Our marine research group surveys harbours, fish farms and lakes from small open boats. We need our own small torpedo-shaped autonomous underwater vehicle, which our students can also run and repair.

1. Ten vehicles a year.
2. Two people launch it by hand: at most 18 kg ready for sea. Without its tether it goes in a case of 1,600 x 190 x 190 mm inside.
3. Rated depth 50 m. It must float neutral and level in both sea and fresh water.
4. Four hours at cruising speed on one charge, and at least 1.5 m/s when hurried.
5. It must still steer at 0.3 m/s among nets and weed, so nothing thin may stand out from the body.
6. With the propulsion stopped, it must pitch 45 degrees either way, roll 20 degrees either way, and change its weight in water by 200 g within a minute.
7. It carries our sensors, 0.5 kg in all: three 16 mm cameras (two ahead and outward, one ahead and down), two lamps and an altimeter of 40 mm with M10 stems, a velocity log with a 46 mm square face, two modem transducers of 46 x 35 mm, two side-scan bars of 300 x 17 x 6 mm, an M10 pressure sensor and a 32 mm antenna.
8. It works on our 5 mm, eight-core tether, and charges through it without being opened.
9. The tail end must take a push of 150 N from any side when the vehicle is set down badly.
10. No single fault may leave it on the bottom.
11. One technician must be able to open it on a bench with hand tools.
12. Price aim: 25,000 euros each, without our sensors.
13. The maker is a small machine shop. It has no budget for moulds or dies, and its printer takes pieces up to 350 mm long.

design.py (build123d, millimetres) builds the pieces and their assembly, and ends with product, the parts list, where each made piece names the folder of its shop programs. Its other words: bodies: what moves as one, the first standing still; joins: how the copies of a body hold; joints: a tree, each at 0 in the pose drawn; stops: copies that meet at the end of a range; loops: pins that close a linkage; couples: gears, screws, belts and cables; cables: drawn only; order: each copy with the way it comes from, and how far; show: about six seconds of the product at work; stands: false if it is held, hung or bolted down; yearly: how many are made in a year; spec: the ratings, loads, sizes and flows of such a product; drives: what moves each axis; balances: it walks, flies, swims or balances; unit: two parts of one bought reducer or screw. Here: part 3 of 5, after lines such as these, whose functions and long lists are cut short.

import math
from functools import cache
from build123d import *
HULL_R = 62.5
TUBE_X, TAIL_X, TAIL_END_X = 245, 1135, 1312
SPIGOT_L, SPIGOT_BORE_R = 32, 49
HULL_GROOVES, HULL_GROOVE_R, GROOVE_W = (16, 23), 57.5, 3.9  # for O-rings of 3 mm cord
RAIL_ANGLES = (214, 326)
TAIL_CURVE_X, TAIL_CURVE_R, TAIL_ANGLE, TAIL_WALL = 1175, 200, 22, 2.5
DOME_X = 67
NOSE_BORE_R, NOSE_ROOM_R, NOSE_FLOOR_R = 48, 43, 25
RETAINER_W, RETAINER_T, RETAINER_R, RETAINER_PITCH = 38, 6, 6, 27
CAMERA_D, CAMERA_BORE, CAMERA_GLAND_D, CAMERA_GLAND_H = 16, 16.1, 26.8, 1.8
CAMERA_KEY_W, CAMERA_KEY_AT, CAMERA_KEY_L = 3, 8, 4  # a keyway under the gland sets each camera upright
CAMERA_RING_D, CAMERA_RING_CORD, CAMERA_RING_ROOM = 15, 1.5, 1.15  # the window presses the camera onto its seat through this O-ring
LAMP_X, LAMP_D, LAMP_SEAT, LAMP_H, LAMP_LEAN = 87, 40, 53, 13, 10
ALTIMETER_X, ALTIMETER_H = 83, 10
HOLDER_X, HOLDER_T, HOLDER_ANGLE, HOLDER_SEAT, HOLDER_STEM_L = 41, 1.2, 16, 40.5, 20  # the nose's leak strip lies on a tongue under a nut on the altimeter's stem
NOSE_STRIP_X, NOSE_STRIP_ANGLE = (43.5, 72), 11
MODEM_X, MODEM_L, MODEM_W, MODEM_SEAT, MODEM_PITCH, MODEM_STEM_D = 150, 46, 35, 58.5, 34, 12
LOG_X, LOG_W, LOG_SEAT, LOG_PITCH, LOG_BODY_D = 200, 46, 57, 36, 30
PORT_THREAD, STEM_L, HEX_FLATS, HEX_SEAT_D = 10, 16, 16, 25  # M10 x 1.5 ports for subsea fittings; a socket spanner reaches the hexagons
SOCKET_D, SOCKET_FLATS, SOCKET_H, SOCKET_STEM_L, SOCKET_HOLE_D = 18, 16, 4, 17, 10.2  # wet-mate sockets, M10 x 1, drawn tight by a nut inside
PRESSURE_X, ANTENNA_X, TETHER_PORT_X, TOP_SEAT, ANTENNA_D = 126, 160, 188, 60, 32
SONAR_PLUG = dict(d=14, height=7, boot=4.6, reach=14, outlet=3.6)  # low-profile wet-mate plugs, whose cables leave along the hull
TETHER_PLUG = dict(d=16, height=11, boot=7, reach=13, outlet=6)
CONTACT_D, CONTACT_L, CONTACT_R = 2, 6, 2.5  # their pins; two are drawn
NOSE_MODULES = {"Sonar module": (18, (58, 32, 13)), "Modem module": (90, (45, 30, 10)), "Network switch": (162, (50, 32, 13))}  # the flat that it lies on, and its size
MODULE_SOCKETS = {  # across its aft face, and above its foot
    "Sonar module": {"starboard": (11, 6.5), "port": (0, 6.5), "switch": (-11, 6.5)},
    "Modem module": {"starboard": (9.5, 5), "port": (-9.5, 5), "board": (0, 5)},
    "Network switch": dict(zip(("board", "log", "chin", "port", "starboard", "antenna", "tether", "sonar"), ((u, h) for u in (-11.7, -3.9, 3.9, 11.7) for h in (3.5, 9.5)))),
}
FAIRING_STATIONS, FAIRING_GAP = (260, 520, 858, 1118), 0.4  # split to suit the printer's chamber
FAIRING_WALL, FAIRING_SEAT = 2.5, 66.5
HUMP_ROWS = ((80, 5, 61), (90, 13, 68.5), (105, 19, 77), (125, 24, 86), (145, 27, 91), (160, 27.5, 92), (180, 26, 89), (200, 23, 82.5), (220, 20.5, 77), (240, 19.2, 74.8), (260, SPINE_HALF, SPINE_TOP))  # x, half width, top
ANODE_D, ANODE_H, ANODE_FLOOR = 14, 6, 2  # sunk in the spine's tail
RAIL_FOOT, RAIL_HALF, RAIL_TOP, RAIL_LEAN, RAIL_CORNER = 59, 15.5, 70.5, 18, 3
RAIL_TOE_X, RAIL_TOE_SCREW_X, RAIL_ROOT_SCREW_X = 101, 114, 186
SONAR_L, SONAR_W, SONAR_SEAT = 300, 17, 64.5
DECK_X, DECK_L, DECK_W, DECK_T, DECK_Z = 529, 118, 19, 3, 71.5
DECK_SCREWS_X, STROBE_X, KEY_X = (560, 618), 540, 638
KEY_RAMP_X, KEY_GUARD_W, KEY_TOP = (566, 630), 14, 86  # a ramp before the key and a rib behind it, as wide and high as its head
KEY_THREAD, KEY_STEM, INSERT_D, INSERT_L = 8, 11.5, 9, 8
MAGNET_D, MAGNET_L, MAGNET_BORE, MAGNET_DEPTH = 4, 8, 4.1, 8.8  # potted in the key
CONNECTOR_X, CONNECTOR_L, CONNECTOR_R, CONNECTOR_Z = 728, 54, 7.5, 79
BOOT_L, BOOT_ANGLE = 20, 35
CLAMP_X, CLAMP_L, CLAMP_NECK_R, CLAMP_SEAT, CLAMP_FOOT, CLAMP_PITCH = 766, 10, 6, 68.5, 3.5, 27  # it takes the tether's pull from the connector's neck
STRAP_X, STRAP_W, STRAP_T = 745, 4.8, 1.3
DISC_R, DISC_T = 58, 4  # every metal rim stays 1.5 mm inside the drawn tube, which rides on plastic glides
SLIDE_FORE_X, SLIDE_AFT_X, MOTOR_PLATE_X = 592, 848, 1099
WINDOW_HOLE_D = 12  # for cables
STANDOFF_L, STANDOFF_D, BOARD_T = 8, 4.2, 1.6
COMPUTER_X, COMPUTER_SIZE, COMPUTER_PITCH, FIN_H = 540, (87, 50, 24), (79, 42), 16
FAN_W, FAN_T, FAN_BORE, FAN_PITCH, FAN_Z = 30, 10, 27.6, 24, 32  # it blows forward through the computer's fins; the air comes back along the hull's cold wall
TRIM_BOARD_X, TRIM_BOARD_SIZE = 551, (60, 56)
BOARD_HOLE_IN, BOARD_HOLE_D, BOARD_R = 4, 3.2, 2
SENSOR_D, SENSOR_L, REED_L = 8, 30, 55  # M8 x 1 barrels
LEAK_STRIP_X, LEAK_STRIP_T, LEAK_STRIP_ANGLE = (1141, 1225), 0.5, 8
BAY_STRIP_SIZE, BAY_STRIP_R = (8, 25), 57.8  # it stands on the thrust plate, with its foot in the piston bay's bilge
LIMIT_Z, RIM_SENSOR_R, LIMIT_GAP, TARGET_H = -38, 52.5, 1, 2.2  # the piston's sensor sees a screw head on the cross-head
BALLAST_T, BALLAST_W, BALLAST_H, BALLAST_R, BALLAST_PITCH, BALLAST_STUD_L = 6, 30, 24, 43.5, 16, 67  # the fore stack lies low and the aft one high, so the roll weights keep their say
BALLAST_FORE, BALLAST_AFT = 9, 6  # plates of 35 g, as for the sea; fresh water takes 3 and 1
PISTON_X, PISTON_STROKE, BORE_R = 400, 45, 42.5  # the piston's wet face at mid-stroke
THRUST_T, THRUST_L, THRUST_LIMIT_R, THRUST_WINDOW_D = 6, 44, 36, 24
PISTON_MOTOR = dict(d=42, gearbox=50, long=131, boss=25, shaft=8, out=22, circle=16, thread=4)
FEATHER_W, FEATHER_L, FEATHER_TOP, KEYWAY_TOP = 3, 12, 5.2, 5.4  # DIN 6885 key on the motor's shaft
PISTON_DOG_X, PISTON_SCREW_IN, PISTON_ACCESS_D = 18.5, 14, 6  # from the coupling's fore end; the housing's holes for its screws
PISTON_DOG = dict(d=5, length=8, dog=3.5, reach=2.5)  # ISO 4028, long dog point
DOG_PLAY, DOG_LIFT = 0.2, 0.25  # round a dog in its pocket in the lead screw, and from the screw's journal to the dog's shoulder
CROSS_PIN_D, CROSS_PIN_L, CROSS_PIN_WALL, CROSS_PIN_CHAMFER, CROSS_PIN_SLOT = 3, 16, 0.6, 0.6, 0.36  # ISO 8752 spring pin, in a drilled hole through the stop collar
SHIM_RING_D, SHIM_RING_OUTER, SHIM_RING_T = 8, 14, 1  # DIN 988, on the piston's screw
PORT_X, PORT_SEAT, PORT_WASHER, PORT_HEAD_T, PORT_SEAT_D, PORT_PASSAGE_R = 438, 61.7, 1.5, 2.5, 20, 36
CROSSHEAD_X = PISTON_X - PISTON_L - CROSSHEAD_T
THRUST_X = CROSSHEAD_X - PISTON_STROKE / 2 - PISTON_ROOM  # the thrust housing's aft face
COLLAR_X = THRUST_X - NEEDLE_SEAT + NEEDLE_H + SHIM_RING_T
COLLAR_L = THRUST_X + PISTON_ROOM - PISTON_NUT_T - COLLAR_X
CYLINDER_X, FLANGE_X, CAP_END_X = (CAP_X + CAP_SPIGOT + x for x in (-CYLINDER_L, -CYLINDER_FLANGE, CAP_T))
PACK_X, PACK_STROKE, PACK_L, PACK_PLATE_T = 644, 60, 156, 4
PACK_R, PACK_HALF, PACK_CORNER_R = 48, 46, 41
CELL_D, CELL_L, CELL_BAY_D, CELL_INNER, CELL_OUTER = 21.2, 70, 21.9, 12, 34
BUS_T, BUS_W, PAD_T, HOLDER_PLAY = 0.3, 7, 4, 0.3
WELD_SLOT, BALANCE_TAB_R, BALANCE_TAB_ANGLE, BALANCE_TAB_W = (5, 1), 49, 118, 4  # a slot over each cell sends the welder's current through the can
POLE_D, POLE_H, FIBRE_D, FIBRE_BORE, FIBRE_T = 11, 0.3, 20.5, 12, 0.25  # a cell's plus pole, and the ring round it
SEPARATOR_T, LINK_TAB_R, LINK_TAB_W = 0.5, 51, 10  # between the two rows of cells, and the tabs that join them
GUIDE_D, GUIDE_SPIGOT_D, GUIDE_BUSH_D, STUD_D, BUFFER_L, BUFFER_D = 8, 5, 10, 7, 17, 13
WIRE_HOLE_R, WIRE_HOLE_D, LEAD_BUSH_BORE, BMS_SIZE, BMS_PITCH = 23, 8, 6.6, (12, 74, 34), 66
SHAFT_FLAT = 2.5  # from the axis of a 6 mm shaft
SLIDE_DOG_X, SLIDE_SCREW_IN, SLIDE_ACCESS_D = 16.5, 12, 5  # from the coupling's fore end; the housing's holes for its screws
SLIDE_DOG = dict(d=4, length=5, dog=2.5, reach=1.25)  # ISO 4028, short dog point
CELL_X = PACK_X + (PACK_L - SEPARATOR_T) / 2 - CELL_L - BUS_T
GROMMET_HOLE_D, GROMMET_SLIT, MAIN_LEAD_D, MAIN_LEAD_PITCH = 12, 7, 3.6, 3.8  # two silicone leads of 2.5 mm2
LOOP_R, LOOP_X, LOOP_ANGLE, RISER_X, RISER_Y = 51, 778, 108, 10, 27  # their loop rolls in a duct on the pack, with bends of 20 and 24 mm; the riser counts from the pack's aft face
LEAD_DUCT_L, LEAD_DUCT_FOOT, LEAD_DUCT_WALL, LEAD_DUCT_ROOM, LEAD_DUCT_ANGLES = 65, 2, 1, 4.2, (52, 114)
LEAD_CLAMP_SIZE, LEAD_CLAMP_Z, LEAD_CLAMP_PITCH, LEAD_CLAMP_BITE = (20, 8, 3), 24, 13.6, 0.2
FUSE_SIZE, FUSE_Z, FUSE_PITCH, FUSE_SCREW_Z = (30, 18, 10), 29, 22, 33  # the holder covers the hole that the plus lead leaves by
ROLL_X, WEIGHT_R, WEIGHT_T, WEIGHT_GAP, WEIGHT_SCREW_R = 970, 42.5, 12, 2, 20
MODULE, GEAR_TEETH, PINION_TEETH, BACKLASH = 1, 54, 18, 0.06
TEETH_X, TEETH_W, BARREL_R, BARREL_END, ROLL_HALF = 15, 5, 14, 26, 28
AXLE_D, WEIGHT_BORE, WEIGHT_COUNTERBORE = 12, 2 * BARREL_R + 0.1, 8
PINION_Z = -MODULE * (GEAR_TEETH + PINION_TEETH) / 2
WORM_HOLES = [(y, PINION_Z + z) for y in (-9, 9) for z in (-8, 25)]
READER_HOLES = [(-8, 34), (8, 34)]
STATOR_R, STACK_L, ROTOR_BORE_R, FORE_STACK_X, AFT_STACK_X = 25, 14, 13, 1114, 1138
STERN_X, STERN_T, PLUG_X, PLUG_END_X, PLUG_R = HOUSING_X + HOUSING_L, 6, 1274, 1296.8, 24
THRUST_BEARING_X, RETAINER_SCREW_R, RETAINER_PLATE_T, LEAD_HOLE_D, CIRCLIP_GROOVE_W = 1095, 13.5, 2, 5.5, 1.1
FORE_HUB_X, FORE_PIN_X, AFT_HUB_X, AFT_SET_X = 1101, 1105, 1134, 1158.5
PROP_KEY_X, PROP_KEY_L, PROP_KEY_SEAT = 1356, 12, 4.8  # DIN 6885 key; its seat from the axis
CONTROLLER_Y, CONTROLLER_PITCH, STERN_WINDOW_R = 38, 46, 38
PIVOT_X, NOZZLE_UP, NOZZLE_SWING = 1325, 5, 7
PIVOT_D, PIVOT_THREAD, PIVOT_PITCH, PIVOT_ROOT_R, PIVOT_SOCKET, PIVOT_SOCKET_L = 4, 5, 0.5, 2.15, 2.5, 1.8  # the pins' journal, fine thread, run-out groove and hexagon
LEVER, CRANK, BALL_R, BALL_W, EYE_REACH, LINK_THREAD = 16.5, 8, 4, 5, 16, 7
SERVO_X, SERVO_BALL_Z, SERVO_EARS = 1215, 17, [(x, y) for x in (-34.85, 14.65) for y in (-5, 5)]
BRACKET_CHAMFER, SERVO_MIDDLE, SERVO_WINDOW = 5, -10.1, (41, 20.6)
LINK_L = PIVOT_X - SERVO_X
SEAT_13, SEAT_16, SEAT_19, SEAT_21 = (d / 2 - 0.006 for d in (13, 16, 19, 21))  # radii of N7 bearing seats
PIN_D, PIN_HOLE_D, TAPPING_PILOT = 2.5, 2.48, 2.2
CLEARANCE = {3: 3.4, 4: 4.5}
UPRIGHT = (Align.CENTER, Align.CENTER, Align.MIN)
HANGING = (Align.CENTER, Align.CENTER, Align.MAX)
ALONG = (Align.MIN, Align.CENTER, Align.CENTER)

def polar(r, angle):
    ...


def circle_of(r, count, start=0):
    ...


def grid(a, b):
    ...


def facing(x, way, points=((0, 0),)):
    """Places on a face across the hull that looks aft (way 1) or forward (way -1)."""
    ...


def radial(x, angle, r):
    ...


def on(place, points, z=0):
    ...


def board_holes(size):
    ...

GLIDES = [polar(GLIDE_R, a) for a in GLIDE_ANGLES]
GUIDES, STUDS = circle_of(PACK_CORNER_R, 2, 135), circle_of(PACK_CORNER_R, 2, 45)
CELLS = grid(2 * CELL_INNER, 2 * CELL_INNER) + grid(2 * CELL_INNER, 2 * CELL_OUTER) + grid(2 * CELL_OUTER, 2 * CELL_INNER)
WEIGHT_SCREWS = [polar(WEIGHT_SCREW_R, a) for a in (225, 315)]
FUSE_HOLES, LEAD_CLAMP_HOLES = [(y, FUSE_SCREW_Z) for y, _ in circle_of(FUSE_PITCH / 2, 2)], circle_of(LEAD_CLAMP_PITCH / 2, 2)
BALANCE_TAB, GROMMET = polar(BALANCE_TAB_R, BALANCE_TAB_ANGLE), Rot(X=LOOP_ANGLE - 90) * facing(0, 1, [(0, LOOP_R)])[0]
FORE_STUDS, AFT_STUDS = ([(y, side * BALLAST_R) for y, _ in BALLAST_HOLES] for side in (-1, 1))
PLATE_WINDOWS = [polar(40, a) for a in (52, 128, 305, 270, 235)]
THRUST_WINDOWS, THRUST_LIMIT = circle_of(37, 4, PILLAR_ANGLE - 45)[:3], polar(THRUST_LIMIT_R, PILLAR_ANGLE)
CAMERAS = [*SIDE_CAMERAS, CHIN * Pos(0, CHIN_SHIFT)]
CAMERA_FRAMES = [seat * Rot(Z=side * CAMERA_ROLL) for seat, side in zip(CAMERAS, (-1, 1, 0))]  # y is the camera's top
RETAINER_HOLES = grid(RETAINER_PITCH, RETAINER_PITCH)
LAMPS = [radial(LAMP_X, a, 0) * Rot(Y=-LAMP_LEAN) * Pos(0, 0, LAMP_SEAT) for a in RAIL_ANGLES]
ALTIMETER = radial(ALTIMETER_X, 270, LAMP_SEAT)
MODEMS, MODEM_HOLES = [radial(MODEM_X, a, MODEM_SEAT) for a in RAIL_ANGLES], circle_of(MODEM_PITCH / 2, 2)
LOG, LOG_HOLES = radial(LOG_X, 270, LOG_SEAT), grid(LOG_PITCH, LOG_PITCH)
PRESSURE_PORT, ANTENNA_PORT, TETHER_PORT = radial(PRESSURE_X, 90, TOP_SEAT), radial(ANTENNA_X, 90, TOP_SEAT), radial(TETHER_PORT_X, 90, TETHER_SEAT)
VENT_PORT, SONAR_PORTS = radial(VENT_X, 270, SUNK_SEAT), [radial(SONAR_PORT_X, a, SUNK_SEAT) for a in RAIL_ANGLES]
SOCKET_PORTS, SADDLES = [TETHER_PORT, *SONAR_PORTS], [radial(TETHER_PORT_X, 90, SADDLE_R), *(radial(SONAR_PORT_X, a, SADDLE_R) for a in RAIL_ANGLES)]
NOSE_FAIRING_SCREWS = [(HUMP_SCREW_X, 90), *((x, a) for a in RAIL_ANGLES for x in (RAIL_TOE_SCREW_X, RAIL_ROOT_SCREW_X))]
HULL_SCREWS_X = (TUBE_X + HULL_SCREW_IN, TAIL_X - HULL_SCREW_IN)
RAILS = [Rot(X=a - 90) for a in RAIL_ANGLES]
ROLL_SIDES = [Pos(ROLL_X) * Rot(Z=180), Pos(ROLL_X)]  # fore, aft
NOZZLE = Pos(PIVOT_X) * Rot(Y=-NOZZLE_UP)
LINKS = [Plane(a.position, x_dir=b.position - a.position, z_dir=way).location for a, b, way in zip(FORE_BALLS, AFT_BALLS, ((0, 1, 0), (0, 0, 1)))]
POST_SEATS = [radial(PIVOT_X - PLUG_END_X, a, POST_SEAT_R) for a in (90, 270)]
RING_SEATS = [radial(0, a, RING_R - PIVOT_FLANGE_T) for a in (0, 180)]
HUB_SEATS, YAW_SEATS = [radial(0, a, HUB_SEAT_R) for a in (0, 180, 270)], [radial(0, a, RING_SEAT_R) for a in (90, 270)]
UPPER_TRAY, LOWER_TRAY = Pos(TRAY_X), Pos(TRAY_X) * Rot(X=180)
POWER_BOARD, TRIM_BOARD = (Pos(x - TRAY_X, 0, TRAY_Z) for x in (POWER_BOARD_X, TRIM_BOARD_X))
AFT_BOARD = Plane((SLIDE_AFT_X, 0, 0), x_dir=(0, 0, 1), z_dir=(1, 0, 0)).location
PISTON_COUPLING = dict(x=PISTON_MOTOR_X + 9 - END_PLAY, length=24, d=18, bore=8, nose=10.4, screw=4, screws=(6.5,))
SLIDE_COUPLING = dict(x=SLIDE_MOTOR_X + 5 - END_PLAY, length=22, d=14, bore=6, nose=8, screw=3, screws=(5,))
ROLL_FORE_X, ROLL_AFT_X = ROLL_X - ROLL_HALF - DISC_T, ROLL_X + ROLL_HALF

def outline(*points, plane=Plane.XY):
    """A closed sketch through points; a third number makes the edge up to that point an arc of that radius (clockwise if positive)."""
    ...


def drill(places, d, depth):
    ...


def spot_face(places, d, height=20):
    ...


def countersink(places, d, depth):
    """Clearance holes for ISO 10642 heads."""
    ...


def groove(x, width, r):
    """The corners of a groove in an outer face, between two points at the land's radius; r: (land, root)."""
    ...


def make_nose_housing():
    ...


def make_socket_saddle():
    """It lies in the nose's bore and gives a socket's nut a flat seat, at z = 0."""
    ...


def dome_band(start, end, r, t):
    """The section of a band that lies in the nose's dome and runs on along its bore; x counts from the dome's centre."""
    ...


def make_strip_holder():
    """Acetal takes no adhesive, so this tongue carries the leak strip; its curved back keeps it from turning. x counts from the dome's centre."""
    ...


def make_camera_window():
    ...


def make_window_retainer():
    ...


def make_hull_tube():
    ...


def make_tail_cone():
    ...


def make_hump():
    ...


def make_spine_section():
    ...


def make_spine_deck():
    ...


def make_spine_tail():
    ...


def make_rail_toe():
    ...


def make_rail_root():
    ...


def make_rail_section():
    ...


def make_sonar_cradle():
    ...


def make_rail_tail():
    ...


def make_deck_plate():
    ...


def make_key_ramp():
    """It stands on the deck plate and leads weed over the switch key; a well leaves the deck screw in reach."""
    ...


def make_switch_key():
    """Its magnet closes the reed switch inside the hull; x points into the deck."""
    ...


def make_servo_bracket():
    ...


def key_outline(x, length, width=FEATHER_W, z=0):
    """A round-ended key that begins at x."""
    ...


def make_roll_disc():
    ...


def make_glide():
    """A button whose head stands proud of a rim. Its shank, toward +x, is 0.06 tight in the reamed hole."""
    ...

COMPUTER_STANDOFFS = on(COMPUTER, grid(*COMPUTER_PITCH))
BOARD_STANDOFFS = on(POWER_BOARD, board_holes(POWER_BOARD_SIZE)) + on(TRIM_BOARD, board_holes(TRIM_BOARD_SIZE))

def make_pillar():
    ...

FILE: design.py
OUTER_GROUP = [(-CELL_INNER, CELL_OUTER), (CELL_INNER, CELL_OUTER), (CELL_OUTER, CELL_INNER), (CELL_OUTER, -CELL_INNER)]
INNER_GROUP = [(CELL_INNER, CELL_INNER), (CELL_INNER, -CELL_INNER), (-CELL_INNER, -CELL_INNER), (-CELL_INNER, CELL_INNER)]


def bus_strip(*runs, lead=False, link=False, balance=False):
    """runs: rows of cells that it joins. lead: a tab for a wire, over a wire hole; link: a tab beyond the holder, bolted to its twin on the other row; balance: one for a balance lead."""
    with BuildPart() as strip:
        with BuildSketch(Plane.YZ):
            for a, b in (pair for cells in runs for pair in zip(cells, cells[1:])):
                SlotCenterPoint((Vector(a) + Vector(b)) / 2, b, BUS_W)
            if lead:
                SlotCenterPoint(((CELL_OUTER + WIRE_HOLE_R) / 2, 0), (WIRE_HOLE_R, 0), BUS_W - 0.5)
            if link:
                SlotCenterPoint((0, (CELL_OUTER + 2 + LINK_TAB_R) / 2), (0, LINK_TAB_R), LINK_TAB_W)
                with Locations((0, LINK_TAB_R)):
                    Circle(BOARD_HOLE_D / 2, mode=Mode.SUBTRACT)
            if balance:
                SlotCenterPoint((Vector(OUTER_GROUP[0]) + Vector(BALANCE_TAB)) / 2, BALANCE_TAB, BALANCE_TAB_W)
            for y, z in sorted({cell for cells in runs for cell in cells}):
                with Locations((y, z)):
                    SlotOverall(*WELD_SLOT, rotation=90 * (abs(y) > abs(z)), mode=Mode.SUBTRACT)
        extrude(amount=BUS_T)
    return strip.part


def make_outer_bus_strip():
    return bus_strip(OUTER_GROUP, lead=True, link=True)


def make_terminal_bus_strip():
    return bus_strip(OUTER_GROUP, lead=True)


def make_series_bus_strip():
    """A ladder: each outer cell has a rung of its own to the inner four."""
    rungs = [(outer, min(INNER_GROUP, key=lambda inner: math.dist(outer, inner))) for outer in OUTER_GROUP]
    return bus_strip(OUTER_GROUP, INNER_GROUP[1:] + INNER_GROUP[:1], *rungs, balance=True)


def lead_bore(x):
    """Grips both leads of the loop where they rise from the protection board; x is the clamp's parting face."""
    with BuildSketch(Plane.XY.offset(LEAD_CLAMP_Z)) as bore:
        with Locations((x, RISER_Y)):
            SlotCenterToCenter(MAIN_LEAD_PITCH, MAIN_LEAD_D - LEAD_CLAMP_BITE, rotation=90)
    extrude(bore.sketch, LEAD_CLAMP_SIZE[1], both=True, mode=Mode.SUBTRACT)


def make_lead_duct():
    """A flat tube that follows the hull's curve, with a flared mouth; its foot lies on the pack's aft face, at x = 0."""
    (start, end), foot, (width, height, _) = LEAD_DUCT_ANGLES, LEAD_DUCT_FOOT, LEAD_CLAMP_SIZE
    floor, side = PACK_R + LEAD_DUCT_WALL, 1.2  # degrees of side wall
    roof, left, right, bottom = floor + LEAD_DUCT_ROOM, -FUSE_SIZE[0] / 2, RISER_Y + width / 2, BMS_SIZE[2] / 2 + 0.5
    with BuildPart() as duct:
        revolve(outline((-LEAD_DUCT_L, PACK_R), (foot, PACK_R), (foot, roof + 1.3), (-LEAD_DUCT_L, roof + 1.3), plane=Plane.XY.rotated((start, 0, 0))), Axis.X, end - start)
        extrude(outline((left, bottom), (right, bottom), (right, LEAD_CLAMP_Z + height / 2), polar(floor, start + side), (*polar(floor, LOOP_ANGLE), -floor), plane=Plane.YZ), foot, dir=(1, 0, 0))
        room = (-LEAD_DUCT_L, floor), (0, floor), (foot, floor - 0.5), (foot, roof + 0.5), (0, roof), (-LEAD_DUCT_L, roof)
        revolve(outline(*room, plane=Plane.XY.rotated((start + side, 0, 0))), Axis.X, end - start - 2 * side, mode=Mode.SUBTRACT)
        with Locations((0, RISER_Y, LEAD_CLAMP_Z)):
            Box(RISER_X, width, height, align=ALONG)
        lead_bore(RISER_X)
        drill(on(facing(RISER_X, 1, [(RISER_Y, LEAD_CLAMP_Z)])[0], LEAD_CLAMP_HOLES), TAPPING_PILOT, RISER_X - foot)
        drill(facing(foot, 1, FUSE_HOLES), CLEARANCE[3], foot)
        drill(facing(foot, 1, [(0, WIRE_HOLE_R)]), LEAD_BUSH_BORE, foot)
    return duct.part


def make_lead_clamp():
    width, height, t = LEAD_CLAMP_SIZE
    with BuildPart() as clamp:
        with Locations((0, RISER_Y, LEAD_CLAMP_Z)):
            Box(t, width, height, align=ALONG)
        lead_bore(0)
        drill(on(facing(t, 1, [(RISER_Y, LEAD_CLAMP_Z)])[0], LEAD_CLAMP_HOLES), 3.2, t)
    return clamp.part


# Roll unit


def gear_outline(teeth):
    """Involute teeth of 20 degrees, the first on +y."""
    pitch = MODULE * teeth / 2
    base, root, tip = pitch * math.cos(math.radians(20)), pitch - 1.25 * MODULE, pitch + MODULE

    def half(r):
        involute = lambda r: math.tan(math.acos(base / r)) - math.acos(base / r)
        return math.degrees((math.pi * MODULE / 2 - BACKLASH) / (2 * pitch) + involute(pitch) - involute(max(r, base)))

    foot, flare = max(base, root + 0.3), math.degrees(0.1 / root)
    with BuildSketch() as tooth:
        with BuildLine():
            for side in (-1, 1):
                Polyline((root - 0.5, 0), polar(root, side * (half(foot) + flare)), polar(foot, side * half(foot)))
                ThreePointArc(*(polar(r, side * half(r)) for r in (foot, pitch, tip)))
            Line(polar(tip, -half(tip)), polar(tip, half(tip)))
        make_face()
    with BuildSketch(Plane.YZ.offset(TEETH_X)) as sketch:
        Circle(root)
        with PolarLocations(0, teeth):
            add(tooth.sketch)
    return sketch.sketch


def make_roll_gear_blank(rim=MODULE * (GEAR_TEETH / 2 + 1)):
    start, r = WEIGHT_GAP / 2, BARREL_R - 0.015
    with BuildPart() as gear:
        seat = (start, r - 0.4), (start + 0.4, r), (start + WEIGHT_T, r), (start + WEIGHT_T, 24), (TEETH_X, 24)
        teeth = (TEETH_X, rim), (TEETH_X + TEETH_W, rim), (TEETH_X + TEETH_W, r), (BARREL_END - 0.4, r), (BARREL_END, r - 0.4)
        inside = (BARREL_END, 10.9), (BARREL_END - 0.4, SEAT_21), (BARREL_END - 5, SEAT_21), (BARREL_END - 5, 9), (start + 5, 9), (start + 5, SEAT_21), (start + 0.4, SEAT_21), (start, 10.9)
        revolve(outline(*seat, *teeth, *inside), Axis.X)
    return gear.part


def make_roll_gear():
    with BuildPart() as gear:
        extrude(gear_outline(GEAR_TEETH), TEETH_W, dir=(1, 0, 0))
        drill(facing(TEETH_X, -1), 2 * BARREL_R, TEETH_W)
        add(make_roll_gear_blank(25))
        drill(facing(TEETH_X + TEETH_W, 1, WEIGHT_SCREWS), 4, TEETH_X + TEETH_W - WEIGHT_T)
    return gear.part


PINION_SET_X = 23.5


def make_roll_pinion_blank(rim=MODULE * (PINION_TEETH / 2 + 1)):
    with BuildPart() as pinion:
        revolve(outline((TEETH_X, 3.01), (TEETH_X, rim), (TEETH_X + TEETH_W, rim), (TEETH_X + TEETH_W, 7), (ROLL_HALF - 1, 7), (ROLL_HALF - 1, 3.3), (ROLL_HALF - 1.3, 3.01)), Axis.X)
    return pinion.part


def make_roll_pinion():
    with BuildPart() as pinion:
        extrude(gear_outline(PINION_TEETH), TEETH_W, dir=(1, 0, 0))
        drill(facing(TEETH_X, -1), 10, TEETH_W)
        add(make_roll_pinion_blank(7.5))
        drill([radial(PINION_SET_X, 0, 7)], 3, 7)
    return pinion.part


def make_roll_weight():
    with BuildPart() as weight:
        with BuildSketch(Plane.YZ) as sector:
            Circle(WEIGHT_R)
            Rectangle(2 * WEIGHT_R, WEIGHT_R, align=(Align.CENTER, Align.MAX), mode=Mode.INTERSECT)
            Circle(BARREL_R + 5)
            fillet([v for v in sector.vertices() if abs(v.Y) < 1e-6 and abs(abs(v.X) - BARREL_R - 5) < 1e-6], 5)
            Circle(WEIGHT_BORE / 2, mode=Mode.SUBTRACT)
        extrude(amount=WEIGHT_T)
        drill(facing(0, -1, WEIGHT_SCREWS), CLEARANCE[4], WEIGHT_T)
        drill(facing(0, -1, WEIGHT_SCREWS), WEIGHT_COUNTERBORE, 6)
    return weight.part


def make_roll_axle():
    end, r = ROLL_HALF + DISC_T, AXLE_D / 2 - 0.01
    half = (-end, 4), (-end, r - 0.4), (0.4 - end, r), (-WEIGHT_GAP / 2, r), (-WEIGHT_GAP / 2, 7.3)
    with BuildPart() as axle:
        revolve(outline(*half, *((-x, r) for x, r in reversed(half))), Axis.X)
    return axle.part


# Standard parts, along z


def rod_of(*points):
    """A solid of revolution about z through points (r, z)."""
    with BuildPart() as part:
        revolve(outline(*points, plane=Plane.XZ), Axis.Z)
    return part.part


@cache
def rod(d, z0, z1):
    return rod_of((0, z0), (d / 2, z0), (d / 2, z1), (0, z1))


@cache
def ring_of(d, bore, z0, z1):
    return rod_of((bore / 2, z0), (d / 2, z0), (d / 2, z1), (bore / 2, z1))


@cache
def screw(kind, d, length):
    r, tip = d / 2, ((0, -length), (0.39 * d, -length), (d / 2, 0.11 * d - length))
    cap = {3: 2.75, 4: 3.5}.get(d, 0)
    head, top = {
        "cap": (((r, 0), (cap, 0), (cap, 0.9 * d), (cap - 0.1 * d, d)), d),
        "button": (((r, 0), (0.95 * d, 0), (0.95 * d, 0.08 * d), (0.39 * d, 0.55 * d, -1.2 * d)), 0.55 * d),
        "countersunk": (((r, -0.62 * d), (1.12 * d, 0)), 0),
        "set": (((r, 0),), 0),
        "pan": (((r, 0), (0.96 * d, 0), (0.96 * d, 0.45 * d), (0.5 * d, 0.8 * d, -0.8 * d)), 0.8 * d),
    }[kind]
    with BuildPart() as part:
        add(rod_of(*tip, *head, (0, top)))
        with BuildSketch(Plane.XY.offset(top)):
            RegularPolygon({"cap": 0.39, "set": 0.25}.get(kind, 0.32) * d, 6, major_radius=False)
        extrude(amount=-0.4 * d, mode=Mode.SUBTRACT)
    return part.part

@cache
def dog_screw(d, length, dog, reach):
    """The dog's tip lies on z = 0."""
    with BuildPart() as part:
        add(rod_of((0, 0), (dog / 2, 0), (dog / 2, reach), (0.42 * d, reach), (d / 2, reach + 0.08 * d), (d / 2, length), (0, length)))
        with BuildSketch(Plane.XY.offset(length)):
            RegularPolygon(d / 4, 6, major_radius=False)
        extrude(amount=-d / 2, mode=Mode.SUBTRACT)
    return part.part


def spring_pin():
    """It runs down from z = 0; its slot faces -y."""
    with BuildPart() as pin:
        with Locations((0, 0, -CROSS_PIN_L / 2)):
            Cylinder(CROSS_PIN_D / 2, CROSS_PIN_L)
            chamfer(pin.edges().filter_by(GeomType.CIRCLE), CROSS_PIN_CHAMFER, CROSS_PIN_WALL / 2)
            Cylinder(CROSS_PIN_D / 2 - CROSS_PIN_WALL, CROSS_PIN_L, mode=Mode.SUBTRACT)
            Box(CROSS_PIN_SLOT, CROSS_PIN_D, CROSS_PIN_L, align=(Align.CENTER, Align.MAX, Align.CENTER), mode=Mode.SUBTRACT)
    return pin.part


@cache
def lock_nut(d):
    flats, hexagon, height = {3: (5.5, 2.4, 4), 4: (7, 3.2, 5), 6: (10, 5.2, 7)}[d]
    with BuildPart() as nut:
        with BuildSketch():
            RegularPolygon(flats / 2, 6, major_radius=False)
        extrude(amount=height)
        add(rod_of((d / 2, 0), (flats / 2, 0), (0.58 * flats, 0.5), (0.58 * flats, hexagon - 0.5), (0.47 * flats, hexagon), (0.4 * flats, height), (d / 2, height)), mode=Mode.INTERSECT)
    return nut.part


@cache
def thin_nut(d=SENSOR_D, flats=13, height=4):
    with BuildPart() as nut:
        with BuildSketch():
            RegularPolygon(flats / 2, 6, major_radius=False)
        extrude(amount=height)
        add(rod_of((d / 2, 0), (flats / 2, 0), (0.58 * flats, 0.6), (0.58 * flats, height - 0.6), (flats / 2, height), (d / 2, height)), mode=Mode.INTERSECT)
    return nut.part


@cache
def o_ring(bore, cord):
    with BuildPart() as ring:
        Torus((bore + cord) / 2, cord / 2)
    return ring.part


BEARINGS = {"626": (6, 19, 6), "686": (6, 13, 5), "688": (8, 16, 5), "6801": (12, 21, 5)}


def inner_ring(size):
    bore, d, width = BEARINGS[size]
    return ring_of(round(bore + 0.32 * (d - bore), 1), bore, 0, width)


@cache
def outer_ring(size):
    bore, d, width = BEARINGS[size]
    r = round(bore + 0.32 * (d - bore), 1) / 2 + 0.2
    return rod_of((r, 0), (d / 2 - 0.3, 0), (d / 2, 0.3), (d / 2, width - 0.3), (d / 2 - 0.3, width), (r, width))


def flanged_bush(bore, d, length, flange, t):
    """The flange bears on z = 0."""
    return rod_of((bore / 2, t), (flange / 2, t), (flange / 2, 0), (d / 2, 0), (d / 2, t - length), (bore / 2, t - length))


def cup_seal(bore, d, width):
    """Its open side faces +z. It is drawn as fitted, without its spring."""
    r, out = bore / 2, d / 2 + 0.035
    return rod_of((r + 0.15, 0), (out, 0), (out, width), (out - 0.5, width), (out - 0.5, 1), (r + 0.6, 1), (r + 0.6, width), (r + 0.2, width), (r - 0.035, 0.75 * width))


def propeller_key():
    with BuildPart() as key:
        extrude(key_outline(0, PROP_KEY_L), FEATHER_W)
    return key.part


def lip_seal(bore, d, width):
    """Its open side faces +z. It is drawn as fitted, without its spring."""
    r, out = bore / 2, d / 2
    return rod_of((r + 1.4, 0), (out - 0.3, 0), (out, 0.6), (out, width), (out - 1.3, width), (out - 1.3, 2), (r + 2.2, 2), (r + 1.8, width - 0.5), (r + 0.8, width - 0.5), (r - 0.035, 0.8 * width), (r - 0.035, 0.65 * width), (r + 1.4, 2))


@cache
def circlip():
    with BuildPart() as clip:
        with BuildSketch():
            with Locations((0, -0.35)):
                Circle(7.1)
            with Locations((0, 7)):
                RectangleRounded(7.5, 4, 1.5)
                with GridLocations(4.2, 0, 2, 1):
                    Circle(0.85, mode=Mode.SUBTRACT)
                Rectangle(1, 6, mode=Mode.SUBTRACT)
            Circle(5.75, mode=Mode.SUBTRACT)
        extrude(amount=1)
    return clip.part


# Bought units


def gear_motor(d, gearbox, long, boss, shaft, out, circle, thread):
    with BuildPart() as motor:
        can = (d / 2, -gearbox), (d / 2 - 0.3, -gearbox), (d / 2 - 0.3, 13 - long), (d / 2 - 1, 13 - long), (d / 2 - 1, -long), (0, -long)
        add(rod_of((0, -4), (shaft / 2 + 0.1, -4), (shaft / 2 + 0.1, 2), (boss / 2 - 0.02, 2), (boss / 2 - 0.02, 0), (d / 2, 0), *can))
        drill(on(Pos(), circle_of(circle, 4, 45)), thread, 8)
    return motor.part


def motor_shaft(d, z0, z1):
    return rod_of((0, z0), (d / 2, z0), (d / 2, z1 - 0.4), (d / 2 - 0.4, z1), (0, z1))


def flatted(blank, start, end):
    """A 6 mm shaft whose flat looks along +y."""
    with BuildPart() as shaft:
        add(blank)
        with Locations((0, SHAFT_FLAT + 1, start)):
            Box(6, 2, end - start, align=UPRIGHT, mode=Mode.SUBTRACT)
    return shaft.part


def keyed_shaft():
    """The piston motor's; its key looks along +x."""
    with BuildPart() as shaft:
        add(motor_shaft(PISTON_MOTOR["shaft"], -4, PISTON_MOTOR["out"]))
        with BuildSketch(Plane.YZ):
            with Locations((0, PISTON_MOTOR["out"] - FEATHER_L / 2 - 1)):
                SlotOverall(FEATHER_L, FEATHER_W - 0.02, rotation=90)
        extrude(amount=FEATHER_TOP)
    return shaft.part


def lead_screw(d, journal, shoulder, length):
    return rod_of((0, 0), (journal / 2 - 0.3, 0), (journal / 2, 0.3), (journal / 2, shoulder), (d / 2, shoulder), (d / 2, length - 1), (d / 2 - 1, length), (0, length))


def pocketed_screw(d, journal, start, shoulder, length, dog, seats, pin_x=None):
    """A lead screw that begins at x = start, with a flat-floored pocket at each dog's seat, and the hole for a collar's pin."""
    with BuildPart() as part:
        add(lead_screw(d, journal, shoulder - start, length))
        spot_face([along(start).inverse() * seat for seat in seats], dog + DOG_PLAY, journal)
        if pin_x:
            drill([along(start).inverse() * radial(pin_x, 0, journal / 2)], CROSS_PIN_D, journal)
    return part.part


def flange_nut(bore, body, length, flange, thickness, holes, hole):
    """The flange bears on z = 0."""
    with BuildPart() as nut:
        add(rod_of((bore / 2, -thickness), (flange / 2, -thickness), (flange / 2, 0), (body / 2, 0), (body / 2, length), (bore / 2, length)))
        drill(on(Pos(), holes), hole, thickness)
    return nut.part


def worm_motor():
    """Mounting face on z = 0, the shaft along +z, the motor toward +y."""
    with BuildPart() as motor:
        with BuildSketch():
            with Locations((0, 8.5)):
                RectangleRounded(32, 46, 4)
        extrude(amount=-25)
        Cylinder(5, 0.8, align=UPRIGHT)
        with Locations(Pos(0, 47, -12.5) * Rot(X=90)):
            Cylinder(12.2, 31)
        drill([Pos(0, 0, 0.8)], 6.2, 6)
        drill([Pos(y, z - PINION_Z) for y, z in WORM_HOLES], 3, 5)
    return motor.part


def stator():
    """The stack's seat lies on z = 0, the Hall board toward +z."""
    windings = (18.8, -3), (19.8, -4), (22.2, -4), (23.2, -3), (23.2, 0)
    board = (23.2, STACK_L), (23.2, STACK_L + 4), (22.5, STACK_L + 6.5), (18.8, STACK_L + 6.5), (18.8, STACK_L)
    return rod_of((17.5, 0), (18.8, 0), *windings, (STATOR_R, 0), (STATOR_R, STACK_L), *board, (17.5, STACK_L))


def battery_cell():
    """Its plus pole lies on z = 0."""
    return rod_of((0, 0), (POLE_D / 2, 0), (POLE_D / 2, -POLE_H), (CELL_D / 2, -POLE_H), (CELL_D / 2, -CELL_L), (0, -CELL_L))


def servo_case():
    with BuildPart() as case:
        with Locations((SERVO_MIDDLE, 0, -16.5)):
            Box(40.4, 20, 24.5, align=UPRIGHT)
        with BuildSketch():
            with Locations((SERVO_MIDDLE, 0)):
                RectangleRounded(54.5, 20, 1.6)
        extrude(amount=2.5)
        Cylinder(6, 9.6, align=UPRIGHT)
        drill(on(Pos(), SERVO_EARS, 2.5), 3.6, 2.5)
        drill([Pos(0, 0, 9.6)], 6.2, 2)
    return case.part


def servo_crank():
    """A servo saver: the sprung ring round its hub lets the arm give way to a knock."""
    top = SERVO_BALL_Z - BALL_W / 2
    with BuildPart() as crank:
        with BuildSketch(Plane.XY.offset(10)):
            Circle(7)
            SlotCenterPoint((0, -CRANK / 2), (0, -CRANK), 8)
        extrude(amount=top - 10)
        add(rod_of((0, 7.6), (2.95, 7.6), (2.95, top), (2.5, top), (2.5, top + 0.8), (0, top + 0.8)))
        drill([Pos(0, -CRANK, top)], PIVOT_D, top - 10)
    return crank.part


def rod_end():
    """Eye at the origin, shank toward +x."""
    with BuildPart() as eye:
        Cylinder(BALL_R + 1.5, 3)
        with Locations(*facing(EYE_REACH, 1)):
            Cylinder(2.4, EYE_REACH - BALL_R - 0.7, align=HANGING)
        Sphere(BALL_R + 0.03, mode=Mode.SUBTRACT)
        drill(facing(EYE_REACH, 1), 3, LINK_THREAD + 1.5)
    return eye.part


def rod_end_ball():
    face = math.sqrt(BALL_R**2 - (BALL_W / 2) ** 2)
    return rod_of((PIVOT_D / 2, -BALL_W / 2), (face, -BALL_W / 2), (face, BALL_W / 2, -BALL_R), (PIVOT_D / 2, BALL_W / 2))


def through_hull(d, height, recess=0, stem=STEM_L):
    """A unit whose head seals on z = 0 and whose M10 stem passes the wall."""
    face = ((d / 2 - 3, height), (d / 2 - 3.5, height - recess), (0, height - recess)) if recess else ((0, height),)
    return rod_of((0, -stem), (PORT_THREAD / 2, -stem), (PORT_THREAD / 2, 0), (d / 2, 0), (d / 2, height - 1), (d / 2 - 1, height), *face)


def hex_fitting(height, recess):
    with BuildPart() as fitting:
        add(through_hull(1.16 * HEX_FLATS, height, recess))
        with BuildSketch():
            RegularPolygon(HEX_FLATS / 2, 6, major_radius=False)
        extrude(amount=STEM_L, both=True, mode=Mode.INTERSECT)
    return fitting.part


def bulkhead_socket():
    """Its contacts turn the plug's boot along its flats."""
    with BuildPart() as body:
        add(through_hull(SOCKET_D, SOCKET_H, stem=SOCKET_STEM_L))
        Box(2 * SOCKET_D, SOCKET_FLATS, 3 * SOCKET_STEM_L, mode=Mode.INTERSECT)
        drill([Pos(x, y, SOCKET_H) for x, y in circle_of(CONTACT_R, 2)], CONTACT_D, CONTACT_L + 0.5)
    return body.part


def angled_plug(d, height, boot, reach, outlet):
    """It stands on its socket at z = 0; the boot points along +x."""
    with BuildPart() as plug:
        add(rod_of((0, 0), (d / 2, 0), (d / 2, height - 1), (d / 2 - 1, height), (0, height)))
        with Locations(*facing(0, 1, [(0, outlet)])):
            Cylinder(boot / 2, reach, align=UPRIGHT)
        with Locations(*circle_of(CONTACT_R, 2)):
            Cylinder(CONTACT_D / 2, CONTACT_L, align=HANGING)
    return plug.part


def make_shim_ring_ring():
    with BuildPart() as ring:
        with BuildSketch():
            Circle(SHIM_RING_OUTER / 2)
            Circle(SHIM_RING_D / 2 + 0.03, mode=Mode.SUBTRACT)  # the hole runs a little over the shaft
        extrude(amount=SHIM_RING_T)
    return ring.part


def camera():
    """Its key looks along +y, toward its top."""
    top, bottom, ring = -0.1, -CAMERA_GLAND_H, CAMERA_RING_D / 2 - 0.1
    with BuildPart() as unit:
        face = (10, top), *groove(ring + 2, -2, (top, -CAMERA_RING_ROOM)), (6.5, top), (5, -2), (0, -1, -13)
        add(rod_of((0, -22), (CAMERA_D / 2, -22), (CAMERA_D / 2, bottom), (10, bottom), *face))
        with BuildSketch(Plane.XY.offset(bottom)):
            SlotCenterPoint((0, CAMERA_KEY_AT - 0.5), (0, CAMERA_KEY_AT), CAMERA_KEY_W - 0.1)
        extrude(amount=1 - CAMERA_KEY_L)
    return unit.part


def modem_transducer():
    height = RAIL_TOP - MODEM_SEAT
    with BuildPart() as block:
        Box(MODEM_L, MODEM_W, height, align=UPRIGHT)
        fillet(block.edges().filter_by(Axis.Z), 1.5)
        Cylinder(MODEM_STEM_D / 2 - 0.03, 14, align=HANGING)
        drill(on(Pos(), MODEM_HOLES, height), CLEARANCE[3], height)
        spot_face(on(Pos(), MODEM_HOLES, 6), 6)
    return block.part


def velocity_log():
    with BuildPart() as log:
        with BuildSketch():
            RectangleRounded(LOG_W, LOG_W, 3)
        extrude(amount=7)
        Cylinder(LOG_BODY_D / 2 - 0.03, 20, align=HANGING)
        drill(on(Pos(), circle_of(12.5, 4), 7), 16, 0.6)
        countersink(on(Pos(), LOG_HOLES, 7), 3, 7)
    return log.part


def block(size, holes=(), d=3.4, depth=None):
    """A boxed unit that stands on z = 0, with holes up from there."""
    with BuildPart() as box:
        with BuildSketch():
            RectangleRounded(size[0], size[1], 2)
        extrude(amount=size[2])
        if holes:
            spot_face(on(Pos(), holes), d, depth or size[2])
    return box.part


def nose_module(name):
    """A cased board that stands on z = 0, with its keyed sockets in the face x = 0."""
    length, width, height = NOSE_MODULES[name][1]
    with BuildPart() as unit:
        Box(length, width, height, align=(Align.MAX, Align.CENTER, Align.MIN))
        with Locations(*((0, u, h) for u, h in MODULE_SOCKETS[name].values())):
            Box(8, 6.8, 4.4, mode=Mode.SUBTRACT)
    return unit.part


def computer():
    with BuildPart() as unit:
        add(block((*COMPUTER_SIZE[:2], BOARD_T), grid(*COMPUTER_PITCH)))
        Box(70, 45, COMPUTER_SIZE[2], align=UPRIGHT)
        with Locations((0, 0, COMPUTER_SIZE[2])):
            with GridLocations(0, 5, 1, 8):
                Box(70, 3, FIN_H, align=HANGING, mode=Mode.SUBTRACT)
    return unit.part


def fan():
    """Frame, hub and blades as one; the air leaves at z = 0."""
    with BuildPart() as unit:
        add(block((FAN_W, FAN_W, FAN_T), grid(FAN_PITCH, FAN_PITCH), 3.2))
        spot_face([Pos()], FAN_BORE)
        Cylinder(8, FAN_T - 0.5, align=UPRIGHT)
        for k in range(7):
            with Locations(Rot(Z=360 * k / 7) * Pos(10.2, 0, 6) * Rot(X=40)):
                Box(6, 7, 0.8)
        with PolarLocations(11, 3):
            Box(7, 3, 1.8, align=UPRIGHT)
    return unit.part


def leak_strip():
    """It lies on the tail cone's floor, under the drains and where the water of the links' seals gathers."""
    start, end = LEAK_STRIP_X
    floor, curve, t = HULL_R - TAIL_WALL, TAIL_CURVE_R - TAIL_WALL, LEAK_STRIP_T
    tip = floor - curve + math.sqrt(curve**2 - (end - TAIL_CURVE_X) ** 2)
    with BuildPart() as strip:
        revolve(outline((start, floor), (TAIL_CURVE_X, floor), (end, tip, curve), (end, tip - t), (TAIL_CURVE_X, floor - t, -curve), (start, floor - t)), Axis.X, LEAK_STRIP_ANGLE)
    return strip.part


def nose_leak_strip():
    """It lies low in the dome, where water runs when it trims the vehicle nose down."""
    with BuildPart() as strip:
        revolve(dome_band(*NOSE_STRIP_X, NOSE_ROOM_R - HOLDER_T, LEAK_STRIP_T), Axis.X, NOSE_STRIP_ANGLE)
    return strip.part


def propeller_controller():
    with BuildPart() as unit:
        add(block((14, CONTROLLER_PITCH + 8, 2), [(0, -CONTROLLER_PITCH / 2), (0, CONTROLLER_PITCH / 2)]))
        add(block((13, CONTROLLER_PITCH - 8, 50)))
    return unit.part


def encoder_reader():
    with BuildPart() as reader:
        with Locations((0, 29.5)):
            add(block((24, 17, 7)))
        spot_face(on(Pos(), READER_HOLES), CLEARANCE[3])
    return reader.part


def strap_loop(grow, x=0):
    """Taut round the hull, both rails and the tether's connector."""
    crown = RAIL_HALF - (RAIL_TOP - RAIL_FOOT) * math.tan(math.radians(RAIL_LEAN)) - RAIL_CORNER * math.tan(math.radians(45 - RAIL_LEAN / 2))
    hull, wheels, points = (Vector(), HULL_R), [(Vector(0, CONNECTOR_Z), CONNECTOR_R)], []
    for angle in RAIL_ANGLES:
        wheels += [hull, *((Vector(RAIL_TOP - RAIL_CORNER, u).rotate(Axis.Z, angle), RAIL_CORNER) for u in (-crown, crown))]
    for (a, ra), (b, rb) in zip([*wheels, hull], [*wheels[1:], hull, wheels[0]]):
        out = (b - a).normalized().rotate(Axis.Z, -math.degrees(math.acos((ra - rb) / (b - a).length)))
        leave, meet = a + out * (ra + grow), b + out * (rb + grow)
        points += [(leave.X, leave.Y, -ra - grow), (meet.X, meet.Y)]
    return outline(*points, plane=Plane.YZ.offset(x))


def strap():
    with BuildPart() as tie:
        extrude(strap_loop(STRAP_T), STRAP_W / 2, both=True)
        with Locations(radial(0, 15, HULL_R + 0.2)):
            Box(STRAP_W + 3, 7, 5, align=UPRIGHT)
        extrude(strap_loop(0), STRAP_W, both=True, mode=Mode.SUBTRACT)
    return tie.part


def snap_bush():
    r, bore = WINDOW_HOLE_D / 2, WINDOW_HOLE_D / 2 - 0.8
    return rod_of((bore, 1), (r + 1, 1), (r + 1, 0), (r, 0), (r, -STERN_T), (r + 0.4, -STERN_T), (r - 0.2, -STERN_T - 1.5), (bore, -STERN_T - 1.5))


def grommet():
    """It is split, and grips both leads of the battery's loop."""
    r = GROMMET_HOLE_D / 2
    with BuildPart() as part:
        add(rod_of((0, -1.5), (r + 1.3, -1.5), (r + 1.3, 0), (r, 0), (r, DISC_T), (r + 0.7, DISC_T), (r - 0.3, DISC_T + 2), (0, DISC_T + 2)))
        spot_face(on(Pos(), circle_of(MAIN_LEAD_PITCH / 2, 2), -2), MAIN_LEAD_D)
    return part.part


def tether_connector():
    r, knee = CONNECTOR_R, CONNECTOR_L - CONNECTOR_R
    neck = [(radius, z) for z, radius in groove(CLAMP_X - CONNECTOR_X - CLAMP_L / 2 - 0.1, CLAMP_L + 0.2, (r, CLAMP_NECK_R))]
    with BuildPart() as connector:
        add(rod_of((0, 0), (3, 0), (r, 10), (r, 28), (r - 0.6, 29), (r, 30), *neck, (r, knee), (0, CONNECTOR_L, -r)))
        with Locations(Pos(0, 0, knee) * Rot(X=-BOOT_ANGLE)):
            Cone(r - 1, 3.3, BOOT_L, align=UPRIGHT)
    return connector.part


def along(x, y=0, z=0, way=1):
    """Lays a part's z along the hull, aft or forward, and its y upward or downward."""
    return facing(x, way, [(y, z)])[0]


INWARD = Rot(Y=90)  # lays a turned piece's x into a place
PINION = Pos(0, 0, PINION_Z) * Rot(X=90)
TURNED, SIDEWAYS = Rot(X=180), Rot(X=-90)
FLIPPED = SIDEWAYS * Rot(Z=180)  # about the diagonal, so y and z change places
PACK_END_X, CELL_END_X = PACK_X + PACK_L, CELL_X + 2 * (CELL_L + BUS_T) + SEPARATOR_T
ROWS_X, MIDDLE_STRIPS_X = (CELL_X, CELL_END_X - CELL_L), (CELL_X + CELL_L, CELL_END_X - CELL_L - BUS_T)
PLUS_POLES = [along(x, y, z, -1) if (y, z) in INNER_GROUP else along(x + CELL_L, y, z) for x in ROWS_X for y, z in CELLS]
PISTON_SCREW_X, SLIDE_SCREW_X = PISTON_COUPLING["x"] + PISTON_SCREW_IN, SLIDE_COUPLING["x"] + SLIDE_SCREW_IN
CROSS_PIN_X, SLIDE_SHIM_X = COLLAR_X + COLLAR_L / 2, SLIDE_FORE_X + DISC_T
PISTON_DOG_SEATS = [radial(PISTON_COUPLING["x"] + PISTON_DOG_X, a, PISTON_COUPLING["bore"] / 2 + DOG_LIFT - PISTON_DOG["reach"]) for a in (0, 180)]  # the floors of the lead screw's pockets
SLIDE_DOG_SEATS = [radial(SLIDE_COUPLING["x"] + SLIDE_DOG_X, 90, SLIDE_COUPLING["bore"] / 2 + DOG_LIFT - SLIDE_DOG["reach"])]
SERIES_STRIPS = [Pos(CELL_X - BUS_T) * TURNED, Pos(CELL_END_X + BUS_T) * TURNED * FLIPPED, Pos(MIDDLE_STRIPS_X[0]), Pos(MIDDLE_STRIPS_X[1] + BUS_T) * FLIPPED]  # each tab looks another way
FUSE, LEAD_CLAMP = along(PACK_END_X + LEAD_DUCT_FOOT, 0, FUSE_Z), along(PACK_END_X + RISER_X + LEAD_CLAMP_SIZE[2], RISER_Y, LEAD_CLAMP_Z)
GLIDE_RIMS = [  # the piece that they are pressed into, and their seats
    ("Roll disc-2", facing(ROLL_AFT_X + DISC_T, 1, GLIDES)), ("Roll disc-1", facing(ROLL_FORE_X, -1, GLIDES)), ("Aft slide disc-1", facing(SLIDE_AFT_X + DISC_T, 1, GLIDES)),
    ("Fore slide disc-1", facing(SLIDE_FORE_X, -1, GLIDES)), ("Thrust housing-1", facing(THRUST_X, 1, GLIDES)), ("Buoyancy cylinder-1", facing(FLANGE_X, -1, GLIDES[:2])),
]
HOLDER_NUT, BAY_STRIP = radial(ALTIMETER_X, 270, HOLDER_SEAT) * TURNED, along(THRUST_X - THRUST_T, 0, BAY_STRIP_SIZE[1] / 2 - BAY_STRIP_R, -1)
NOSE_SCREW_SEATS, HULL_SCREW_SEATS = ([radial(x, a, HULL_R) for a in (0, 180, 270)] for x in HULL_SCREWS_X)
FAIRING_SCREW_SEATS = [radial(x, a, FAIRING_SEAT) for x, a in NOSE_FAIRING_SCREWS + [(HULL_SCREWS_X[1], a) for a in RAIL_ANGLES]]
LONG_SCREW_SEATS = [radial(HULL_SCREWS_X[0], a, FAIRING_SEAT) for a in (90, *RAIL_ANGLES)]
ANODE, PORT = radial(HULL_SCREWS_X[1], 90, FAIRING_SEAT), radial(PORT_X, 270, PORT_SEAT + PORT_WASHER)
STANDOFFS = [*(UPPER_TRAY * p for p in COMPUTER_STANDOFFS), *(LOWER_TRAY * p for p in BOARD_STANDOFFS), *on(AFT_BOARD, board_holes(TRIM_BOARD_SIZE))]
ON_STANDOFFS, ON_SOCKET = Pos(0, 0, STANDOFF_L), Pos(0, 0, SOCKET_H)
POWER_PLACE, TRIM_PLACES = LOWER_TRAY * POWER_BOARD * ON_STANDOFFS, [LOWER_TRAY * TRIM_BOARD * ON_STANDOFFS, AFT_BOARD * ON_STANDOFFS]
LIMITS = [along(CROSSHEAD_X - TARGET_H - PISTON_STROKE / 2 - LIMIT_GAP, *THRUST_LIMIT), along(PACK_X - PACK_STROKE / 2 - LIMIT_GAP, 0, LIMIT_Z), along(PACK_END_X + PACK_STROKE / 2 + LIMIT_GAP, 0, LIMIT_Z, -1)]
LIMIT_NUTS = [along(THRUST_X, *THRUST_LIMIT), along(SLIDE_FORE_X + DISC_T, 0, LIMIT_Z), along(SLIDE_AFT_X, 0, LIMIT_Z, -1)]
LEAK_PROBE, REED = along(SLIDE_FORE_X + 18, 0, -RIM_SENSOR_R), along(KEY_X + 4, 0, RIM_SENSOR_R)
BALLAST_STACKS = ((THRUST_X, 1, FORE_STUDS, BALLAST_FORE), (MOTOR_PLATE_X, -1, AFT_STUDS, BALLAST_AFT))  # the face that it lies on, its way, studs and plates
BALLAST_PLATES = [Pos(x + way * (k + 0.5) * BALLAST_T - BALLAST_T / 2, 0, studs[0][1]) for x, way, studs, count in BALLAST_STACKS for k in range(count)]
BUFFERS = facing(SLIDE_FORE_X + DISC_T, 1, GUIDES) + facing(SLIDE_AFT_X, -1, GUIDES)
SEALED_SPIGOTS_X = [x + way * (g + GROOVE_W / 2) for x, way in ((TUBE_X, 1), (TAIL_X, -1)) for g in HULL_GROOVES]
ROLL_BEARINGS = [side * along(x) for side in ROLL_SIDES for x in (WEIGHT_GAP / 2, BARREL_END - 5)]
SLIDE_BEARINGS = [along(SLIDE_FORE_X + DISC_T - x) for x in (13, 5)]
SHAFT_BEARINGS = [along(THRUST_BEARING_X), along(AFT_HUB_X)]
ROD_ENDS = [link * end for link in LINKS for end in (Pos(), Pos(LINK_L) * Rot(Z=180) * Rot(X=90))]
PIVOT_BUSHES = [Pos(PLUG_END_X) * seat for seat in POST_SEATS] + [Pos(PIVOT_X) * seat for seat in RING_SEATS]
WINDOW_BUSHES = facing(MOTOR_PLATE_X, -1, PLATE_WINDOWS[:3]) + facing(STERN_X + STERN_T, 1, [polar(STERN_WINDOW_R, a) for a in (30, 150)])
NOZZLE_PINS = [NOZZLE * seat for seat in HUB_SEATS]

if __name__ == "__main__":
    retainer, window, toe, root, rail, cradle, rail_tail = make_window_retainer(), make_camera_window(), make_rail_toe(), make_rail_root(), make_rail_section(), make_sonar_cradle(), make_rail_tail()
    spine, roll_disc, gear, pinion, weight = make_spine_section(), make_roll_disc(), make_roll_gear(), make_roll_pinion(), make_roll_weight()
    outer_strip, series_strip, cell = make_outer_bus_strip(), make_series_bus_strip(), battery_cell()
    pillar, eye, ball, bracket, lens, glide = make_pillar(), rod_end(), rod_end_ball(), make_servo_bracket(), camera(), make_glide()
    barrel, guide_bush = rod(SENSOR_D, -SENSOR_L, 0), flanged_bush(GUIDE_D + 0.06, GUIDE_BUSH_D, PACK_PLATE_T + 1, 13, 1)
    assembly = Compound(children=[
        Pos(TAIL_X - SPIGOT_L) * make_tail_cone(),  # Tail cone-1
        Pos(TUBE_X) * make_hull_tube(),  # Hull tube-1
        Pos() * make_nose_housing(),  # Nose housing-1
        *[along(x) * o_ring(2 * HULL_GROOVE_R, 3) for x in SEALED_SPIGOTS_X],  # Hull O-ring
        *[seat * screw("button", 4, 8) for seat in HULL_SCREW_SEATS],  # Hull screw
        *[seat * screw("button", 4, 10) for seat in NOSE_SCREW_SEATS],  # Nose screw
        ANODE * rod_of((2.25, 0), (ANODE_D / 2, 0), (ANODE_D / 2 - 0.5, ANODE_H), (4.1, ANODE_H), (4.1, ANODE_FLOOR), (2.25, ANODE_FLOOR)),  # Anode-1
        ANODE * Pos(0, 0, ANODE_FLOOR) * screw("button", 4, 14),  # Anode screw-1
        *[seat * lens for seat in CAMERA_FRAMES],  # Camera
        *[seat * Pos(0, 0, -CAMERA_RING_ROOM / 2) * o_ring(CAMERA_RING_D, CAMERA_RING_CORD) for seat in CAMERAS],  # Camera O-ring
        *[seat * Pos(0, 0, -CAMERA_GLAND_H / 2) * o_ring(20, 2.5) for seat in CAMERAS],  # Window O-ring
        *[seat * window for seat in CAMERAS],  # Camera window
        *[seat * retainer for seat in CAMERAS],  # Window retainer
        *[hole * screw("countersunk", 3, 12) for seat in CAMERAS for hole in on(seat, RETAINER_HOLES, RETAINER_T)],  # Retainer screw

        *[seat * through_hull(LAMP_D, LAMP_H, 1) for seat in LAMPS],  # Lamp
        ALTIMETER * through_hull(LAMP_D, ALTIMETER_H, stem=HOLDER_STEM_L),  # Altimeter-1
        Pos(DOME_X) * Rot(X=270 - HOLDER_ANGLE / 2) * make_strip_holder(),  # Strip holder-1
        Pos(DOME_X) * Rot(X=270 - NOSE_STRIP_ANGLE / 2) * nose_leak_strip(),  # Nose leak strip-1
        HOLDER_NUT * thin_nut(PORT_THREAD, HEX_FLATS, 5),  # Holder nut-1
        *[seat * modem_transducer() for seat in MODEMS],  # Modem transducer
        *[hole * screw("cap", 3, 12) for seat in MODEMS for hole in on(seat, MODEM_HOLES, 6)],  # Transducer screw
        LOG * velocity_log(),  # Velocity log-1
        *[hole * screw("countersunk", 3, 14) for hole in on(LOG, LOG_HOLES, 7)],  # Log screw
        PRESSURE_PORT * hex_fitting(6, 1),  # Pressure sensor-1
        ANTENNA_PORT * through_hull(ANTENNA_D, 15),  # Antenna-1
        VENT_PORT * hex_fitting(5, 0.5),  # Relief valve-1
        TETHER_PORT * bulkhead_socket(),  # Tether socket-1
        TETHER_PORT * ON_SOCKET * angled_plug(**TETHER_PLUG),  # Tether plug-1
        *[seat * bulkhead_socket() for seat in SONAR_PORTS],  # Sonar socket
        *[seat * ON_SOCKET * angled_plug(**SONAR_PLUG) for seat in SONAR_PORTS],  # Sonar plug
        *[place * make_socket_saddle() for place in SADDLES],  # Socket saddle
        *[place * TURNED * thin_nut(PORT_THREAD, 14, 3) for place in SADDLES],  # Socket nut
        Pos(HUMP_ROWS[0][0]) * make_hump(),  # Hump-1
        *[Pos(x + FAIRING_GAP) * spine for x in FAIRING_STATIONS[::2]],  # Spine section
        Pos(FAIRING_STATIONS[1]) * make_spine_deck(),  # Spine deck-1
        Pos(FAIRING_STATIONS[3]) * make_spine_tail(),  # Spine tail-1
        *[side * Pos(RAIL_TOE_X) * toe for side in RAILS],  # Rail toe
        *[side * Pos(MODEM_X + MODEM_L / 2 + 1) * root for side in RAILS],  # Rail root
        *[side * Pos(x + FAIRING_GAP) * rail for side in RAILS for x in FAIRING_STATIONS[::2]],  # Rail section
        *[side * Pos(FAIRING_STATIONS[1]) * cradle for side in RAILS],  # Sonar cradle
        *[side * Pos(FAIRING_STATIONS[3]) * rail_tail for side in RAILS],  # Rail tail
        *[side * Pos(sum(FAIRING_STATIONS[1:3]) / 2, 0, SONAR_SEAT) * block((SONAR_L, SONAR_W, RAIL_TOP - SONAR_SEAT)) for side in RAILS],  # Side-scan transducer
        *[seat * screw("button", 4, 12) for seat in FAIRING_SCREW_SEATS],  # Fairing screw
        *[seat * screw("button", 4, 14) for seat in LONG_SCREW_SEATS],  # Long fairing screw
        Pos(KEY_X, 0, DECK_Z) * ring_of(INSERT_D, KEY_THREAD, -INSERT_L, 0),  # Key insert-1
        Pos(DECK_X, 0, DECK_Z) * make_deck_plate(),  # Deck plate-1
        *[Pos(x, 0, DECK_Z + DECK_T) * screw("pan", 2.9, 9.5) for x in DECK_SCREWS_X],  # Deck screw
        Pos(STROBE_X, 0, DECK_Z + DECK_T) * block((18, 15, 6)),  # Strobe-1
        Pos(KEY_RAMP_X[0], 0, DECK_Z + DECK_T) * make_key_ramp(),  # Key ramp-1
        Pos(KEY_X, 0, DECK_Z + DECK_T) * INWARD * make_switch_key(),  # Switch key-1
        Pos(KEY_X, 0, DECK_Z + DECK_T - KEY_STEM + MAGNET_DEPTH - MAGNET_L) * rod(MAGNET_D, 0, MAGNET_L),  # Key magnet-1
        along(CONNECTOR_X, 0, CONNECTOR_Z) * tether_connector(),  # Tether connector-1
